We sell desk gifts and need a lidded pocket compass with a hanging ring, for people who like old instruments but expect a compass that works.
It will be sold in Europe and the United States, and our own repair shop will look after it.

1. Volume is 20,000 a year. The cost aim is 8 euros each ex works, without the box.
2. It should look and feel like an aged metal instrument, but weigh no more than 150 g.
3. Closed, with its ring laid out, it must fit our presentation box. The well is 85 mm wide, 110 mm long and 20 mm deep.
4. The scale needs a mark every 5 degrees all the way round, with the main directions easy to tell apart.
5. The needle must settle within 5 degrees of magnetic north, and swing freely through a full turn with the compass up to 5 degrees out of level.
6. It will be carried upside down and at every angle. The needle must be ready for use when the compass is turned level again.
7. The lid must open at least 180 degrees, so that the compass can lie open on a desk. It must stay where it is left when part open, stay shut in a pocket, and open with no more than 12 N at its edge.
8. The ring must take a steady straight pull of 30 N. Our chain clip needs 10 mm of clear room inside the ring.
9. Pocket dust and lint must stay off the dial. It need not be waterproof.
10. Our repair shop must be able to replace the glass or the needle without scrapping the case.

# The design

**What the needle allows**

The earth's horizontal field is about 20 microtesla, and it is all that turns the needle. I estimate the magnetic moment of a steel blade of about half a gram at 0.043 A m², so the torque is at most 0.86 µN m. The needle with its hub weighs 1.2 g, or 0.012 N. On a plain flat-ended peg 1.4 mm across, with friction of 0.2, the drag is 0.2 x 0.012 N x 0.47 mm = 1.1 µN m, and the needle would not move. It therefore has to ride on a point. I choose a hardened steel tip of 0.08 mm radius in a bought sapphire cup of 0.2 mm radius, which touch at one spot.

The field also rules out steel near the needle. The hinge pin lies only about 11 mm beyond the needle's tip, so it is bronze. The pivot can be steel because it stands on the axis and pulls equally all round.

The blade hangs below the point so that it levels itself. The 0.55 g blade lies 3.3 mm below the point and the 0.61 g hub 1.4 mm below, which, with the jewel, puts the centre of gravity about 2.2 mm down. In the north the field also pulls the north end down, so I set the blade 0.3 mm toward south. That balances a downward field of about 36 microtesla.

The blade's two ends have the same shape, so in plain nickel the user would already have to know roughly where north lies. The outer 14 mm of the north end is therefore lacquered red on top. This is done before balancing, because the lacquer weighs about 0.8 mg and would otherwise tip the needle by another 0.3 degrees.

For tilt, the hub's 2.4 mm bore surrounds a 1.4 mm stem and ends 3.8 mm below the point. The 0.5 mm gap allows 7 degrees. Turned over, the hub falls 0.7 mm onto the glass with 3.1 mm of pivot still inside it, so it drops back on its point.

**How large, and from what**

A large scale reads best, and the box would take an 84 mm case. Sheet weight grows with the square of the diameter, however, so my 121 g would become about 148 g, with half a millimetre of finger room each side. At 76 mm there is 4.5 mm each side.

The case could be turned from bar. A disc 76 mm across and 11 mm high holds about 50 cm³ of brass, or 426 g, for a cup of about 43 g. At 8 euros for the whole compass I can't turn nine tenths of the case into chips. Drawn brass sheet serves the cost aim, and it takes a brown patina under lacquer. The case is 0.8 mm sheet and the lid 0.6 mm. Both are shallow enough to draw in one stroke: the case needs a blank of about 95 mm for its 76 mm cup.

**Holding the glass so that it can come out again**

Rolling the case rim over the glass saves a piece, but the first repair would spoil the case. I use a separate pressed brass bezel instead. Its skirt is skimmed to 74.87 mm and pressed into a 74.8 mm seat. With 0.015 mm either way on each diameter, the interference runs from 0.04 to 0.10 mm. The skirt stops on a 0.2 mm step in the case wall, so the glass feels only the foam below it, not the press. A groove above the case rim takes a blade for prising it out.

Under the glass I want one piece to be both scale and support. A flat dial would need a separate tall ring to carry the glass. A dished aluminium dial, 9.2 mm high with a 60 degree slope, does both. A 1 mm foam ring on its rim is squeezed to 0.7 mm, takes up the height errors and closes the dust path. I estimate that it pushes the glass against the bezel's lip with 25 N, over a hundred times the weight of the 20 g glass.

The dial is anodised black and the 72 ticks are engraved through to bright metal. Every third tick is longer. The cardinal ticks are wider, with north and south widest at about 1.2 mm against 0.7 mm for the ordinary ones. The deepest cut is 0.28 mm, less than half the 0.6 mm sheet.

Ticks alone would leave north like south and east like west. The letters N, E, S and W therefore stand just inside their ticks, 5 mm high and cut 0.16 mm deep with a 1 mm end mill. They add a little engraving time.

The pivot's foot is a hollow brass rivet. It clamps the dial to the case floor and is flared flush underneath. The hard pivot can't be riveted, so it has a shoulder and is pressed into the foot.

**A lid without solder or spring**

A soldered tube hinge adds loose pieces, soldering and cleaning. I curl two ears of the case wall and one tab of the lid's skirt round a 1.7 mm phosphor bronze pin, riveted at both ends. The lid weighs about 29 g, 0.28 N, and its centre is 39.5 mm from the pin, so it needs 11 N mm to stay part open. The curls are rolled 0.03 mm tight on the pin, and I estimate 35 N mm of friction from them when greased.

For the catch, two dimples in the lid's skirt reach 0.13 mm inside the bezel's outer wall. They spring over the crest and drop into the same groove that serves repairs. This costs one pliers stroke, struck after assembly to suit the actual bezel. A button and spring would add pieces.

**Hanging it up**

A turned brass post is riveted through the case wall. The ring's ends sit in two blind holes in the post's ball. At 30 N each end carries 15 N. Even if the load sits at the tip of the leg, the lever to the ring's side is 7.35 mm, so the stress in 1.6 mm wire is 15 x 7.35 / 0.40 = 274 MPa. Half-hard brass would have little left, so the ring is hard-drawn phosphor bronze.

**Putting it together**

The drawn brass is stress-relieved, because the bezel and case stay strained against each other for life, then coloured and lacquered. The order is:

- lid and greased hinge pin, then the post;
- dial, foot and pivot;
- needle, already lacquered at its north end, staked to its hub and jewel, magnetised and balanced;
- foam, glass and bezel, with a slot in the bezel's skirt passing the post's rivet;
- dimples, and last the ring, closed into its holes.

**Check against the brief**

1. Cost: not costed. Drawn sheet, the curled hinge, the struck catch and bought glass and jewel serve the aim, but 8 euros at 20,000 a year isn't shown. Tools, piece prices and assembly time have to be added up before release.
2. Mass: met, about 121 g against 150 g (case 43, lid 29, glass 20, bezel 16, dial 8, the rest 5). The look is to be judged on samples.
3. Box: met. It is 76 mm wide, about 100 mm long from hinge to ring, and 16.9 mm thick, for a well of 85 x 110 x 20 mm.
4. Scale: marks met, with 72 ticks at 5 degrees. Telling the main directions apart: met. The cardinals are wider, but north and south are cut alike, as are east and west, so each has its letter engraved at its tick.
5. Within 5 degrees of north: to be tested. Free at 5 degrees of tilt: to be tested. The sizes give 7 degrees, less the needle's own dip: about 1 degree at 45 microtesla downward and nearly 2 at 55, which leaves just over 5.
6. Carried at any angle: met on geometry, with a 0.7 mm fall against 3.8 mm of pivot in the hub.
7. Lid opening: met, 210 degrees where 180 are needed. Staying part open: to be tested, 35 against 11 N mm. Staying shut, and the opening force: to be tested. I expect 3 to 10 N.
8. Pull of 30 N: to be tested. The ring's bending stress is about 274 MPa, and I expect it to start opening at about 60 N. Clip room: met, 12 mm for the clip's 10 mm.
9. Dust: to be tested. It is not watertight.
10. Repair: to be tested. The bezel comes out by its groove, and the glass and needle then lift out.

Some weak spots remain. Near the equator the needle hangs about 3 degrees south-heavy, which leaves only 4 degrees of tilt, so sales there need another balance. The pivot stands in the floor, and about 150 N on the middle of the back would close the gap over the hub. That can happen in a pocket, so the floor must be made stiffer before release. Forced past 210 degrees with more than about 10 N at its edge, the lid bends its hinge tab, which must therefore become wider or thicker. The lid is flush with the case, so the thumb has only the skirt to push on. The needle rides 4.4 mm above the dial floor, so looking 10 degrees off square shifts the reading by about 1.6 degrees.

The model that follows shows the needle in plain nickel, without its red end. Next, the balance of the lacquered needle has to be tried on a sample. This holds up release.

design.py (build123d, millimetres) builds the pieces and their assembly, and ends with product, the parts list, where each made piece names the folder of its shop programs. Its other words: bodies: what moves as one, the first standing still; joins: how the copies of a body hold; joints: a tree, each at 0 in the pose drawn; holds_by: the pair that keeps a setting, or hand, or load; lifted: off the floor for this move; stops: copies that meet at the end of a range; order: each copy with the way it comes from, and how far; show: about six seconds of the product at work; set: formed after fitting; slack: loose by nature, but captive; in_place: wound, tied or threaded where it sits; yearly: how many are made in a year; spec: the ratings, loads, sizes and flows of such a product; turn: leaves its place by turning; tolerances: datums, sizes and fits that matter, by piece.

FILE: design.py
"""Brass pocket compass with a hinged lid. North and the hinge lie at +y, the pendant at -y."""
from math import asin, atan2, cos, degrees, hypot, radians, sin, sqrt, tan

from build123d import *


# Case
CASE_D, CASE_H = 76, 11
CASE_T, CASE_CORNER = 0.8, 2.4  # sheet and outside radius at the floor
SEAT_T, SEAT_DEPTH = 0.6, 7.5  # the wall is skimmed for the bezel, whose skirt stops on the step
SEAT_D = CASE_D - 2 * SEAT_T
RIVET_PLAY = 0.1  # holes over the riveted tails

# Dial: a dish whose rim carries the spacer
DIAL_T, DIAL_D = 0.6, 72
DIAL_FLOOR_D, DIAL_H, DIAL_SLOPE = 57.4, 9.2, 60
DIAL_COVE, DIAL_SHOULDER = 2, 1.8  # radii at the foot and the top of the slope
DIAL_Z = CASE_T
TICK_STEP, LONG_STEP = 5, 15
SHORT_TICK_R, LONG_TICK_R, TICK_CLIMB = 27.4, 26.2, 1.6  # where ticks start, and how far they run up the slope
FINE_CUT = (1, 0.16)  # groove: diameter, depth; as narrow as the smallest ball mill cuts
EAST_WEST_CUT, NORTH_SOUTH_CUT = (1.5, 0.16), (1.5, 0.28)
LETTER_R, LETTER_CUT = 22, (1, 0.16)  # where the letters' middles lie, and an end mill's groove: width, depth
LETTERS = {  # angle from east: the points of each stroke
    0: [[(1.4, 2), (-1.4, 2), (-1.4, -2), (1.4, -2)], [(-1, 0), (1, 0)]],  # E
    90: [[(-1.5, -2), (-1.5, 2), (1.5, -2), (1.5, 2)]],  # N
    180: [[(-2.6, 2), (-1.3, -2), (0, 2), (1.3, -2), (2.6, 2)]],  # W
    270: [[(1.5, 1.4), (0.8, 2), (-0.8, 2), (-1.5, 1.4), (-1.5, 0.7),
           (1.5, -0.7), (1.5, -1.4), (0.8, -2), (-0.8, -2), (-1.5, -1.4)]],  # S
}

# Spacer: a foam ring, which keeps the glass up against the bezel's lip with about 25 N
SPACER_BORE, SPACER_T, SPACER_SQUEEZE = 68, 1, 0.3  # drawn at its free thickness
SPACER_Z = DIAL_Z + DIAL_H
GLASS_D, GLASS_T = 72, 2
GLASS_Z = SPACER_Z + SPACER_T - SPACER_SQUEEZE

# Lid
LID_H, LID_T, LID_CORNER, LID_OPEN = 5.3, 0.6, 1.8, 110
LID_CROWN = 0.6
DIMPLE_R, DIMPLE_Z, DIMPLE_SPREAD = 1.2, 2.7, 10
DIMPLE_GRIP, DIMPLE_PRELOAD = 0.13, 0.03  # reach into the bezel's groove, and the spring left when shut

# Bezel: a pressed shell. Its crest stands 0.2 under the shut lid, which backs it in a fall
BEZEL_D, BEZEL_OPENING, BEZEL_H = 74.2, 66.6, 12
BEZEL_CREST, BEZEL_SLOPE = 1.1, 45
BEZEL_T, SKIRT_D = 0.6, 75.1  # sheet, and the skirt before it is skimmed
JOGGLE_Z, JOGGLE_H, JOGGLE_R = 6.2, 1, 1.5  # the step in from the skirt, which centres the glass
SPIGOT_D, LEAD_IN = SEAT_D + 0.07, (0.1, 0.5)  # press fit in the case
RIVET_SLOT = 5  # passes the post's rivet
BEZEL_Z = CASE_H - SEAT_DEPTH
LIP_Z = GLASS_Z + GLASS_T - BEZEL_Z
GROOVE_W, GROOVE_DEPTH = 2, 0.2  # the dimples catch under its upper edge, and so does a blade at a repair
GROOVE_TOP = SEAT_DEPTH + DIMPLE_Z + sqrt((DIMPLE_R + LID_T)**2 - (DIMPLE_R + LID_T - DIMPLE_GRIP + DIMPLE_PRELOAD)**2)

# Hinge: two ears of the case's wall and one tab of the lid's skirt, curled round the pin
KNUCKLE_L, KNUCKLE_GAP, CURL = 6.6, 0.15, 290
PIN_D, PIN_HEAD = 1.7, (2.2, 0.3)
# Rolled tight and drifted to the pin's size, a curl springs back by this much; greased, it holds 35 N mm against the lid's 11
CURL_BORE = PIN_D - 0.03
CURL_R, CURL_MID = CURL_BORE / 2 + LID_T, (CURL_BORE + LID_T) / 2
HINGE_L = 3 * KNUCKLE_L + 2 * KNUCKLE_GAP
HINGE_Y, HINGE_Z = 39.5, CASE_H - CURL_R
NOTCH_Z, NOTCH_R, RELIEF = 9, 0.3, 0.8  # the wall is cut down between and beside the ears
NOTCHES = [(0, KNUCKLE_L + 2 * KNUCKLE_GAP), *((side * (HINGE_L + RELIEF) / 2, RELIEF) for side in (-1, 1))]  # x, width
TAB_REACH = HINGE_Y - (CASE_D - LID_T) / 2
TAB_LEAN = degrees(atan2(TAB_REACH, CURL_R) - asin(CURL_MID / hypot(TAB_REACH, CURL_R)))
# The lid opens flat onto the table; in the hand, its corner meets the case's wall some 30 degrees further
HEEL = (HINGE_Y - CASE_D / 2 + LID_CORNER, CURL_R + LID_H - LID_CORNER)
LID_STOP = 180 + degrees(atan2(*HEEL) - asin((2 * LID_CORNER - HEEL[0]) / hypot(*HEEL)))

# Needle, hub and bearing: the magnetised needle hangs below the point like a pendulum
NEEDLE_L, NEEDLE_W, NEEDLE_T, NEEDLE_EYE = 56.5, 3.8, 0.4, 7.4
NEEDLE_TAPER, NEEDLE_TIP_R = 14, 0.3
NEEDLE_DIP = 0.3  # the blade is set toward south, against the field's pull down on its north end
NEEDLE_BEARING = 21
NEEDLE_TILT = 7  # each way, until the hub's bore meets the pivot
NEEDLE_BLEND, NEEDLE_ROOT_R = 60, 0.5
HUB_D, HUB_H, HUB_CHAMFER = 5.6, 3.8, 0.2
HUB_GROOVE_D, HUB_GROOVE_W, HUB_GROOVES = 5, 0.5, (0.8, 2.1)
HUB_NECK_D, HUB_FLARE = 3.5, (4.2, 0.3)  # staked under the needle
HUB_GAP = 0.7  # to the glass
HUB_Z = GLASS_Z - HUB_GAP - HUB_H
HUB_LIP = (2.6, 0.2)  # burnished over the jewel: opening, thickness
JEWEL_D, JEWEL_H, JEWEL_VEE, JEWEL_CUP = 3, 1.6, 1.1, 0.2  # 90 degree vee with a round bottom
HUB_BORE, JEWEL_SEAT_D = 2.4, JEWEL_D + 0.05
JEWEL_SEAT = HUB_H - HUB_LIP[1] - JEWEL_H
JEWEL_Z = HUB_Z + JEWEL_SEAT
POINT_Z = JEWEL_Z + JEWEL_VEE
PIVOT_D, TAPER_L, TAPER_END_D = 1.4, 3, 0.6
POINT_R, POINT_ANGLE = 0.08, 60  # a ball tip, which touches the jewel's cup at one point
FOOT_Z = DIAL_Z + DIAL_T
FOOT_COLLAR, FOOT_TAIL_D, FOOT_SINK_D, FOOT_BORE = (4, 1), 3, 4, 2  # a hollow rivet, flush with the underside
SHANK_D, SHANK_L = FOOT_BORE + 0.02, FOOT_Z + FOOT_COLLAR[1]  # the pivot's press fit in its foot

# Pendant
POST_Z, POST_L = 6, 7.2
POST_COLLAR, POST_STEP, POST_HEAD = (7.2, 1.5), (6.2, 0.5), (7, 1.2)  # diameter, length
BALL_D, BALL_R, BALL_AT = 6.8, 2.5, 4  # a flattened ball
POST_FILLET, POST_EDGE, POST_MARK_D = 0.2, 0.2, 1
POST_HOLE_D, POST_HOLE_DEPTH, DRILL_POINT = 2, 2.4, 118  # two blind holes for the ring's ends
POST_TAIL_D, POST_RIVET = 2.5, (3.6, 0.6)
RING_D, RING_WIRE = 18.5, 1.6
RING_GAP, RING_BEND_R, RING_BEND = 2.2, 3, 30  # its ends turn straight into the ball, as on a watch's bow
RING_R = (RING_D - RING_WIRE) / 2
RING_LEG = (RING_R - RING_BEND_R) * sin(radians(RING_BEND)) - RING_GAP / 2
RING_REACH = (RING_R - RING_BEND_R) * cos(radians(RING_BEND)) + RING_BEND_R  # from the holes to the ring's centre
RING_DROOP = degrees(asin((POST_Z - RING_WIRE / 2) / (RING_REACH + RING_R)))


def drum(diameter, height, corner, crown=0):
    """Form of a drawn cup: mouth on z = 0, closed end up."""
    r = diameter / 2
    with BuildPart() as form:
        with BuildSketch(Plane.XZ) as section:
            with BuildLine():
                Polyline((0, height + crown), (0, 0), (r, 0), (r, height))
                if crown:
                    TangentArc((0, height + crown), (r, height), tangent=(1, 0))
                else:
                    Line((0, height), (r, height))
            make_face()
            fillet(section.vertices().sort_by_distance((r, height))[0], corner)
        revolve()
    return form.part


def curl(start, sweep, length):
    """A knuckle about the x axis."""
    with BuildPart() as knuckle:
        with BuildSketch(Plane.YZ):
            with BuildLine():
                CenterArc((0, 0), CURL_MID, start, sweep)
            trace(line_width=LID_T)
        extrude(amount=length / 2, both=True)
    return knuckle.part


def case_ears():
    """The wall bent outward, flush with the rim, and curled down round the pin."""
    with BuildPart() as ears:
        with BuildSketch(Plane.XZ):
            with BuildLine():
                bend = JernArc(((CASE_D - SEAT_T) / 2, HINGE_Z), (0, 1), CURL_MID, -90)
                PolarLine(bend @ 1, KNUCKLE_L, 0)
            trace(line_width=SEAT_T)
        revolve()
        Box(HINGE_L, HINGE_Y, CASE_H, align=(Align.CENTER, Align.MIN, Align.MIN), mode=Mode.INTERSECT)
        with Locations((0, HINGE_Y, HINGE_Z)):
            add(curl(90, -CURL, HINGE_L))
            Box(KNUCKLE_L + 2 * KNUCKLE_GAP, CASE_H, CASE_H, mode=Mode.SUBTRACT)
    return ears.part


def case_cup():
    with BuildPart() as cup:
        with Locations(Pos(0, 0, CASE_H) * Rot(180, 0, 0)):
            add(drum(CASE_D, CASE_H, CASE_CORNER))
            add(drum(CASE_D - 2 * CASE_T, CASE_H - CASE_T, CASE_CORNER - CASE_T), mode=Mode.SUBTRACT)
        with Locations((0, 0, CASE_H)):
            Hole(SEAT_D / 2, SEAT_DEPTH)
        with Locations(-Plane.XY):
            CounterSinkHole((FOOT_TAIL_D + RIVET_PLAY) / 2, FOOT_SINK_D / 2, CASE_T, 90)
        with Locations(Plane.XZ.offset(CASE_D / 2) * Pos(0, POST_Z)):
            Hole((POST_TAIL_D + RIVET_PLAY) / 2, 2 * CASE_T)
        with BuildSketch(Plane.XZ):
            with Locations((0, HINGE_Z)):
                Rectangle(HINGE_L, CASE_H, align=(Align.CENTER, Align.MIN))
            for x, width in NOTCHES:
                with Locations((x, NOTCH_Z)):
                    RectangleRounded(width, CASE_H, NOTCH_R, align=(Align.CENTER, Align.MIN))
        extrude(amount=-CASE_D, mode=Mode.SUBTRACT)
    return cup.part


def make_case():
    with BuildPart() as case:
        add(case_cup())
        add(case_ears())
    return case.part


def lid_cup():
    with BuildPart() as cup:
        add(drum(CASE_D, LID_H, LID_CORNER, LID_CROWN))
        add(drum(CASE_D - 2 * LID_T, LID_H - LID_T, LID_CORNER - LID_T, LID_CROWN), mode=Mode.SUBTRACT)
    return cup.part


def tab_root():
    """The part of the lid's rim that runs on as the middle knuckle."""
    with BuildSketch() as root:
        Circle(CASE_D / 2)
        Circle(CASE_D / 2 - LID_T, mode=Mode.SUBTRACT)
        Rectangle(KNUCKLE_L, CASE_D, align=(Align.CENTER, Align.MIN), mode=Mode.INTERSECT)
    return root.sketch


def make_lid():
    pin = Pos(0, HINGE_Y, -CURL_R)
    dimple = Pos(0, -(BEZEL_D / 2 - DIMPLE_GRIP + LID_T + DIMPLE_R), DIMPLE_Z) * Rot(-90, 0, 0)
    with BuildPart() as lid:
        add(lid_cup())
        with BuildSketch():
            add(tab_root())
        with BuildSketch(pin * Rot(TAB_LEAN, 0, 0)), Locations((0, -CURL_MID)):
            Rectangle(KNUCKLE_L, LID_T)
        loft(ruled=True)
        with Locations(pin):
            add(curl(180 + TAB_LEAN, CURL, KNUCKLE_L))
        # Two dimples hold the lid shut; their round flanks lead over the bezel's crest and out of its groove.
        with Locations([Rot(0, 0, side * DIMPLE_SPREAD / 2) * dimple for side in (-1, 1)]):
            Sphere(DIMPLE_R + LID_T, arc_size1=40, align=None)
            Sphere(DIMPLE_R, mode=Mode.SUBTRACT)
    return lid.part


def bezel_line(below=0, bottom=0):
    """The pressed bezel's outside, or a line parallel to it: up the skirt, over the crest and down the slope."""
    skirt, wall = SKIRT_D / 2 - below, BEZEL_D / 2 - below
    knee = JOGGLE_Z - below * tan(atan2(skirt - wall, JOGGLE_H) / 2)
    crest = (BEZEL_D / 2 - BEZEL_CREST, BEZEL_H - BEZEL_CREST)
    with BuildLine() as line:
        Polyline((skirt, bottom), (skirt, knee), (wall, knee + JOGGLE_H), (wall, crest[1]))
        fillet(line.vertices().sort_by(Axis.Y)[2], JOGGLE_R - BEZEL_T + below)
        fillet(line.vertices().sort_by(Axis.Y)[1], JOGGLE_R - below)
        top = CenterArc(crest, BEZEL_CREST - below, 0, 90 + BEZEL_SLOPE)
        PolarLine(top @ 1, BEZEL_CREST * 3, direction=top % 1)
    return line.wire()


def make_bezel():
    outside, inside = bezel_line(), bezel_line(BEZEL_T)
    with BuildPart() as bezel:
        with BuildSketch(Plane.XZ):
            with BuildLine():
                add([outside, inside])
                Line(outside @ 0, inside @ 0)
                Line(outside @ 1, inside @ 1)
            make_face()
            # The opening, the lip's seat on the glass, the press fit and the groove
            Rectangle(BEZEL_OPENING / 2, BEZEL_H, align=Align.MIN, mode=Mode.SUBTRACT)
            Rectangle(GLASS_D / 2, LIP_Z, align=Align.MIN, mode=Mode.SUBTRACT)
            Polygon((SPIGOT_D / 2 - LEAD_IN[0], 0), (SKIRT_D, 0), (SKIRT_D, SEAT_DEPTH), (SPIGOT_D / 2, SEAT_DEPTH),
                    (SPIGOT_D / 2, LEAD_IN[1]), align=None, mode=Mode.SUBTRACT)
            with Locations((BEZEL_D / 2 - GROOVE_DEPTH, GROOVE_TOP)):
                Rectangle(BEZEL_T, GROOVE_W, align=(Align.MIN, Align.MAX), mode=Mode.SUBTRACT)
        revolve()
        with BuildSketch(Plane.XZ):
            SlotCenterToCenter(2 * (POST_Z - BEZEL_Z), RIVET_SLOT, rotation=90)
        extrude(amount=SKIRT_D, mode=Mode.SUBTRACT)
    return bezel.part


def dial_line(below=0, outer=DIAL_D / 2):
    """The dial's face, or a line parallel to it, from the centre outward."""
    shift = below * tan(radians(DIAL_SLOPE / 2))
    foot = DIAL_FLOOR_D / 2 + shift
    top = foot + (DIAL_H - DIAL_T) / tan(radians(DIAL_SLOPE))
    with BuildLine() as line:
        Polyline((0, DIAL_T - below), (foot, DIAL_T - below), (top, DIAL_H - below), (outer, DIAL_H - below))
        fillet(line.vertices().sort_by(Axis.X)[2], DIAL_SHOULDER - below)
        fillet(line.vertices().sort_by(Axis.X)[1], DIAL_COVE + below)
    return line.wire()


def tick_path(start, ball, depth):
    """Centre line of a round groove that runs from the floor up the slope."""
    lift = ball / 2 - depth
    foot = Vector(DIAL_FLOOR_D / 2 - lift * tan(radians(DIAL_SLOPE / 2)), DIAL_T + lift)
    climb = Vector(TICK_CLIMB, 0).rotate(Axis.Z, DIAL_SLOPE)
    with BuildLine() as path:
        FilletPolyline((start, foot.Y), foot, foot + climb, radius=DIAL_COVE - lift)
    return path.wire()


def tick(start, ball, depth):
    path = Plane.XZ * tick_path(start, ball, depth)
    with BuildPart() as groove:
        with BuildSketch(Plane(path @ 0, x_dir=(0, 0, 1), z_dir=path % 0)):
            Circle(ball / 2)
        sweep(path=path)
        with Locations(Plane(path @ 0, x_dir=(0, 0, 1), z_dir=-(path % 0)), Plane(path @ 1, z_dir=path % 1)):
            Sphere(ball / 2, arc_size1=0, align=None)
    return groove.part


def letter(strokes):
    """Groove of a letter on the x axis, with its top outward."""
    width, depth = LETTER_CUT
    with BuildPart() as groove:
        with BuildSketch(Plane((LETTER_R, 0, DIAL_T), x_dir=(0, -1, 0), z_dir=(0, 0, 1))):
            for points in strokes:
                with BuildLine():
                    for ends in zip(points, points[1:]):
                        Line(*ends)
                trace(line_width=width)
                with Locations(points):
                    Circle(width / 2)
        extrude(amount=depth, both=True)
    return groove.part


def make_dial():
    ticks = [(tick(SHORT_TICK_R, *FINE_CUT), [a for a in range(0, 360, TICK_STEP) if a % LONG_STEP]),
             (tick(LONG_TICK_R, *FINE_CUT), [a for a in range(0, 360, LONG_STEP) if a % 90]),
             (tick(LONG_TICK_R, *EAST_WEST_CUT), [0, 180]),
             (tick(LONG_TICK_R, *NORTH_SOUTH_CUT), [90, 270])]
    letters = [(letter(strokes), [a]) for a, strokes in LETTERS.items()]
    with BuildPart() as dial:
        with BuildSketch(Plane.XZ):
            with BuildLine():
                add([dial_line(), dial_line(DIAL_T)])
                Line((0, 0), (0, DIAL_T))
                Line((DIAL_D / 2, DIAL_H - DIAL_T), (DIAL_D / 2, DIAL_H))
            make_face()
        revolve()
        Hole((FOOT_TAIL_D + RIVET_PLAY) / 2)
        for groove, angles in ticks + letters:
            with Locations([Rot(0, 0, a) for a in angles]):
                add(groove, mode=Mode.SUBTRACT)
    return dial.part


def make_spacer():
    with BuildPart() as spacer:
        with BuildSketch():
            Circle(DIAL_D / 2)
            Circle(SPACER_BORE / 2, mode=Mode.SUBTRACT)
        extrude(amount=SPACER_T)
    return spacer.part


def make_glass():
    with BuildPart() as glass:
        Cylinder(GLASS_D / 2, GLASS_T, align=(Align.CENTER, Align.CENTER, Align.MIN))
    return glass.part


def make_hinge_pin():
    with BuildPart() as pin:
        Cylinder(PIN_D / 2, HINGE_L)
        with Locations((0, 0, (HINGE_L + PIN_HEAD[1]) / 2), (0, 0, -(HINGE_L + PIN_HEAD[1]) / 2)):
            Cylinder(PIN_HEAD[0] / 2, PIN_HEAD[1])
        ends = pin.edges().group_by(Axis.Z)
        fillet(ends[0] + ends[-1], PIN_HEAD[1] * 2 / 3)
    return pin.part


def make_pivot_foot():
    bore, tail, sink, collar = FOOT_BORE / 2, FOOT_TAIL_D / 2, FOOT_SINK_D / 2, FOOT_COLLAR[0] / 2
    with BuildPart() as foot:
        with BuildSketch(Plane.XZ):
            Polygon((bore, -FOOT_Z), (sink, -FOOT_Z), (tail, sink - tail - FOOT_Z), (tail, 0), (collar, 0),
                    (collar, FOOT_COLLAR[1]), (bore, FOOT_COLLAR[1]), align=None)
        revolve()
    return foot.part


def pivot_section():
    stem, shank, half = PIVOT_D / 2, SHANK_D / 2, POINT_ANGLE / 2
    with BuildSketch() as section:
        with BuildLine():
            tip = CenterArc((0, POINT_Z - POINT_R), POINT_R, 90, half - 90)
            flank = PolarLine(tip @ 1, TAPER_END_D / 2 - (tip @ 1).X, half - 90, length_mode=LengthMode.HORIZONTAL)
            Polyline(flank @ 1, (stem, POINT_Z - TAPER_L), (stem, SHANK_L), (shank, SHANK_L), (shank, LEAD_IN[1]),
                     (shank - LEAD_IN[0], 0), (0, 0), tip @ 0)
        make_face()
    return section.sketch


def make_pivot():
    with BuildPart() as pivot:
        with BuildSketch(Plane.XZ):
            add(pivot_section())
        revolve()
    return pivot.part


def make_needle():
    """North is along +x. Its outer 14 mm is lacquered red on top, before balancing."""
    tip = NEEDLE_L / 2
    with BuildSketch() as blade:
        Polygon((0, -NEEDLE_W / 2), (NEEDLE_TAPER, -NEEDLE_W / 2), (tip, -NEEDLE_TIP_R), (tip, NEEDLE_TIP_R),
                (NEEDLE_TAPER, NEEDLE_W / 2), (0, NEEDLE_W / 2), align=None)
        fillet(blade.vertices().group_by(Axis.X)[1], NEEDLE_BLEND)
        fillet(blade.vertices().group_by(Axis.X)[-1], NEEDLE_TIP_R)
        mirror(about=Plane.YZ)
    with BuildPart() as needle:
        with BuildSketch() as blank:
            with Locations((-NEEDLE_DIP, 0)):
                add(blade.sketch)
            Circle(NEEDLE_EYE / 2)
            fillet(blank.vertices().sort_by_distance((0, 0, 0))[:4], NEEDLE_ROOT_R)
            Circle((HUB_NECK_D + RIVET_PLAY / 2) / 2, mode=Mode.SUBTRACT)
        extrude(amount=NEEDLE_T)
    return needle.part


def make_hub():
    up, down = (Align.CENTER, Align.CENTER, Align.MIN), (Align.CENTER, Align.CENTER, Align.MAX)
    with BuildPart() as hub:
        Cylinder(HUB_D / 2, HUB_H, align=up)
        chamfer(hub.edges().sort_by(Axis.Z)[-1], HUB_CHAMFER)
        with BuildSketch(Plane.XZ), Locations([(HUB_GROOVE_D / 2, z) for z in HUB_GROOVES]):
            Rectangle(HUB_D, HUB_GROOVE_W, align=Align.MIN)
        revolve(mode=Mode.SUBTRACT)
        Cylinder(HUB_NECK_D / 2, NEEDLE_T, align=down)
        with Locations((0, 0, -NEEDLE_T)):
            Cylinder(HUB_FLARE[0] / 2, HUB_FLARE[1], align=down)
        with Locations((0, 0, HUB_H)):
            CounterBoreHole(HUB_BORE / 2, HUB_LIP[0] / 2, HUB_LIP[1])
        with Locations((0, 0, JEWEL_SEAT)):
            Cylinder(JEWEL_SEAT_D / 2, JEWEL_H, align=up, mode=Mode.SUBTRACT)
    return hub.part


def make_jewel():
    with BuildPart() as jewel:
        with BuildSketch(Plane.XZ):
            with BuildLine():
                cup = CenterArc((0, JEWEL_VEE - JEWEL_CUP), JEWEL_CUP, 90, -45)
                mouth = (cup @ 1).X + (cup @ 1).Y
                Polyline(cup @ 1, (mouth, 0), (JEWEL_D / 2, 0), (JEWEL_D / 2, JEWEL_H), (0, JEWEL_H), cup @ 0)
            make_face()
        revolve()
    return jewel.part

def post_section():
    """Half section of all that stands outside the case wall."""
    step_end, head_start = POST_COLLAR[1] + POST_STEP[1], POST_L - POST_HEAD[1]
    with BuildSketch() as section:
        with Locations((0, BALL_AT)):
            SlotOverall(BALL_D, 2 * BALL_R)
        for (diameter, length), start in ((POST_COLLAR, 0), (POST_STEP, POST_COLLAR[1]), (POST_HEAD, head_start)):
            with Locations((0, start)):
                Rectangle(diameter, length, align=(Align.CENTER, Align.MIN))
        split(bisect_by=Plane.YZ)
        levels = section.vertices().filter_by_position(Axis.Y, step_end - 0.01, head_start + 0.01).group_by(Axis.Y)
        fillet([levels[0].sort_by(Axis.X)[0], levels[-1].sort_by(Axis.X)[0]], POST_FILLET)
        chamfer(section.vertices().group_by(Axis.Y)[-1].sort_by(Axis.X)[-1], POST_EDGE)
    return section.sketch


def make_post():
    down = (Align.CENTER, Align.CENTER, Align.MAX)
    with BuildPart() as post:
        with BuildSketch(Plane.XZ):
            add(post_section())
        revolve()
        with Locations((0, 0, POST_L)):
            Cone(0, POST_MARK_D / 2, POST_MARK_D / 2, align=down, mode=Mode.SUBTRACT)
        with BuildSketch(Plane.XZ.shift_origin((0, 0, BALL_AT))):
            r, floor = POST_HOLE_D / 2, BALL_D / 2 - POST_HOLE_DEPTH
            Polygon((floor - r / tan(radians(DRILL_POINT / 2)), 0), (BALL_D, 0), (BALL_D, r), (floor, r), align=None)
            mirror(about=Plane.YZ)
        revolve(axis=Axis((0, 0, BALL_AT), (1, 0, 0)), mode=Mode.SUBTRACT)
        Cylinder(POST_TAIL_D / 2, SEAT_T, align=down)
        with Locations((0, 0, -SEAT_T)):
            Cylinder(POST_RIVET[0] / 2, POST_RIVET[1], align=down)
        fillet(post.edges().sort_by(Axis.Z)[0], POST_RIVET[1] / 2)
    return post.part


def make_ring():
    """Its ends lie on the x axis, and it hangs toward -y."""
    with BuildPart() as ring:
        with BuildLine():
            leg = Line((RING_GAP / 2, 0), (RING_GAP / 2 + RING_LEG, 0))
            bend = JernArc(leg @ 1, leg % 1, RING_BEND_R, -RING_BEND)
            JernArc(bend @ 1, bend % 1, RING_R, RING_BEND - 180)
        with BuildSketch(Plane.YZ.offset(RING_GAP / 2)):
            Circle(RING_WIRE / 2)
        sweep()
        mirror(about=Plane.YZ)
    return ring.part

if __name__ == "__main__":
    hinge = Pos(0, HINGE_Y, HINGE_Z)
    opened = hinge * Rot(-LID_OPEN, 0, 0)
    hanging = Pos(0, -CASE_D / 2 - BALL_AT, POST_Z) * Rot(RING_DROOP, 0, 0)
    assembly = Compound(children=[
        Location() * make_case(),  # Case-1
        hinge * Rot(0, 90, 0) * make_hinge_pin(),  # Hinge pin-1
        opened * Pos(0, -HINGE_Y, CURL_R) * make_lid(),  # Lid-1
        Pos(0, 0, DIAL_Z) * make_dial(),  # Dial-1
        Pos(0, 0, FOOT_Z) * make_pivot_foot(),  # Pivot foot-1
        Location() * make_pivot(),  # Pivot-1
        Pos(0, 0, HUB_Z - NEEDLE_T) * Rot(0, 0, 90 - NEEDLE_BEARING) * make_needle(),  # Needle-1
        Pos(0, 0, HUB_Z) * make_hub(),  # Hub-1
        Pos(0, 0, JEWEL_Z) * make_jewel(),  # Jewel-1
        Pos(0, 0, SPACER_Z) * make_spacer(),  # Spacer-1
        Pos(0, 0, GLASS_Z) * make_glass(),  # Glass-1
        Pos(0, 0, BEZEL_Z) * make_bezel(),  # Bezel-1
        Pos(0, -CASE_D / 2, POST_Z) * Rot(90, 0, 0) * make_post(),  # Post-1
        hanging * make_ring(),  # Ring-1
    ])

ANTIQUE = "antique bronze"
UP, DOWN = [0, 0, 1], [0, 0, -1]
product = {
    "name": "Pocket compass",
    "yearly": 20000,
    "pieces": {
        "Case": {"folder": "case", "material": "brass C260", "finish": ANTIQUE},
        "Lid": {"folder": "lid", "material": "brass C260", "finish": ANTIQUE, "set": True},
        "Hinge pin": {"folder": "hinge_pin", "material": "phosphor bronze", "finish": "bronze", "set": True},
        "Bezel": {"folder": "bezel", "material": "brass C260", "finish": ANTIQUE},
        "Spacer": {"folder": "spacer", "material": "foam", "finish": "black foam"},
        "Dial": {"folder": "dial", "material": "aluminium 5052-H32", "finish": "black anodised"},
        "Pivot": {"folder": "pivot", "material": "stainless steel 420", "finish": "stainless steel"},
        "Pivot foot": {"folder": "pivot_foot", "material": "brass C260", "finish": "blackened brass", "set": True},
        "Needle": {"folder": "needle", "material": "spring steel", "finish": "nickel"},
        "Hub": {"folder": "hub", "material": "brass C260", "finish": "brass", "set": True},
        "Post": {"folder": "post", "material": "brass C260", "finish": ANTIQUE, "set": True},
        "Ring": {"folder": "ring", "material": "phosphor bronze", "finish": ANTIQUE},
        "Glass": {"bought": "flat mineral glass 72 x 2", "material": "glass", "finish": "clear", "grams": 20},
        "Jewel": {"bought": "sapphire vee jewel 3 x 1.6, cup R0.2", "material": "sapphire", "finish": "clear", "grams": 0.03},
    },
    "bodies": {"case": [], "lid": ["Lid-1"], "needle": ["Needle-1", "Hub-1", "Jewel-1"], "ring": ["Ring-1"]},
    "joins": [
        ["Hinge pin-1", "Case-1", "stake"],
        ["Post-1", "Case-1", "stake"],
        ["Pivot foot-1", "Case-1", "stake"],
        ["Pivot foot-1", "Dial-1", "stake"],  # the same rivet: its collar clamps the dial on the floor
        ["Pivot-1", "Pivot foot-1", "press"],  # by its shoulder, with a hollow punch, down onto a flat anvil
        ["Hub-1", "Needle-1", "stake"],
        ["Hub-1", "Jewel-1", "stake"],
        ["Spacer-1", "Dial-1", "glue"],  # self-adhesive underneath
        ["Bezel-1", "Case-1", "press"],
    ],
    "joints": [
        # Open, the curl's friction holds the lid; shut, the dimples do
        {"name": "lid", "type": "hinge", "on": "case", "moves": "lid", "at": [0, HINGE_Y, HINGE_Z], "axis": [1, 0, 0],
         "range": [LID_OPEN - LID_STOP, LID_OPEN], "lifted": True, "holds_by": ["Hinge pin-1", "Lid-1"]},
        # A point in a cup, kept in by the glass. It turns without end, and its load is the earth's field
        {"name": "needle", "type": "ball", "on": "case", "moves": "needle", "at": [0, 0, POINT_Z], "axis": UP,
         "range": {"tilt": [-NEEDLE_TILT, NEEDLE_TILT], "lean": [-NEEDLE_TILT, NEEDLE_TILT], "turn": [-180, 180]},
         "holds_by": "load"},
        {"name": "ring", "type": "hinge", "on": "case", "moves": "ring", "at": [0, -CASE_D / 2 - BALL_AT, POST_Z],
         "axis": [-1, 0, 0], "slack": True},
    ],
    "stops": [{"joint": "lid", "at": LID_OPEN - LID_STOP, "between": ["Lid-1", "Case-1"]},
              {"joint": "lid", "at": LID_OPEN, "between": ["Lid-1", "Case-1"]}],
    "order": [
        {"put": ["Case-1"]},
        {"put": ["Lid-1"], "from": UP, "travel": 20},
        {"put": ["Hinge pin-1"], "from": [1, 0, 0], "travel": 45},
        {"put": ["Post-1"], "from": [0, -1, 0], "travel": 10},
        {"put": ["Dial-1"], "from": UP, "travel": 20},
        {"put": ["Pivot foot-1"], "from": UP, "travel": 20},
        {"put": ["Pivot-1"], "from": UP, "travel": 20},
        {"group": "needle", "steps": [
            {"put": ["Hub-1"]},
            {"put": ["Jewel-1"], "from": UP, "travel": 5},
            {"put": ["Needle-1"], "from": DOWN, "travel": 5}]},
        {"put": ["@needle"], "from": UP, "travel": 20},
        {"put": ["Spacer-1"], "from": UP, "travel": 10},
        {"put": ["Glass-1"], "from": UP, "travel": 10},
        # The skirt is slipped over the glass by hand, before it reaches the case, and then pressed down to the step
        {"put": ["Bezel-1"], "from": UP, "travel": 15},
        {"put": ["Ring-1"], "in_place": "opened"},
    ],
    "show": [
        {"move": {"lid": LID_OPEN}, "seconds": 1.2},
        {"move": {"lid": 0}, "seconds": 1.2},
        {"move": {"needle.turn": 90, "ring": 40}, "seconds": 1},
        {"move": {"needle.turn": -45, "ring": 0}, "seconds": 1},
        {"move": {"needle.turn": 20}, "seconds": 0.8},
        {"move": {"needle.turn": 0}, "seconds": 0.8},
    ],
    "tolerances": {"Case": {"features": [{"at": [SEAT_D / 2, 0, POST_Z], "size": "JS7"}]},
                   "Bezel": {"features": [{"at": [SPIGOT_D / 2, 0, JOGGLE_Z / 2], "size": "js7"}]}},
    "spec": {"size": [CASE_D, None, None], "loads": [{"on": "Ring-1", "newtons": 30, "way": [0, -1, 0]}]},
}
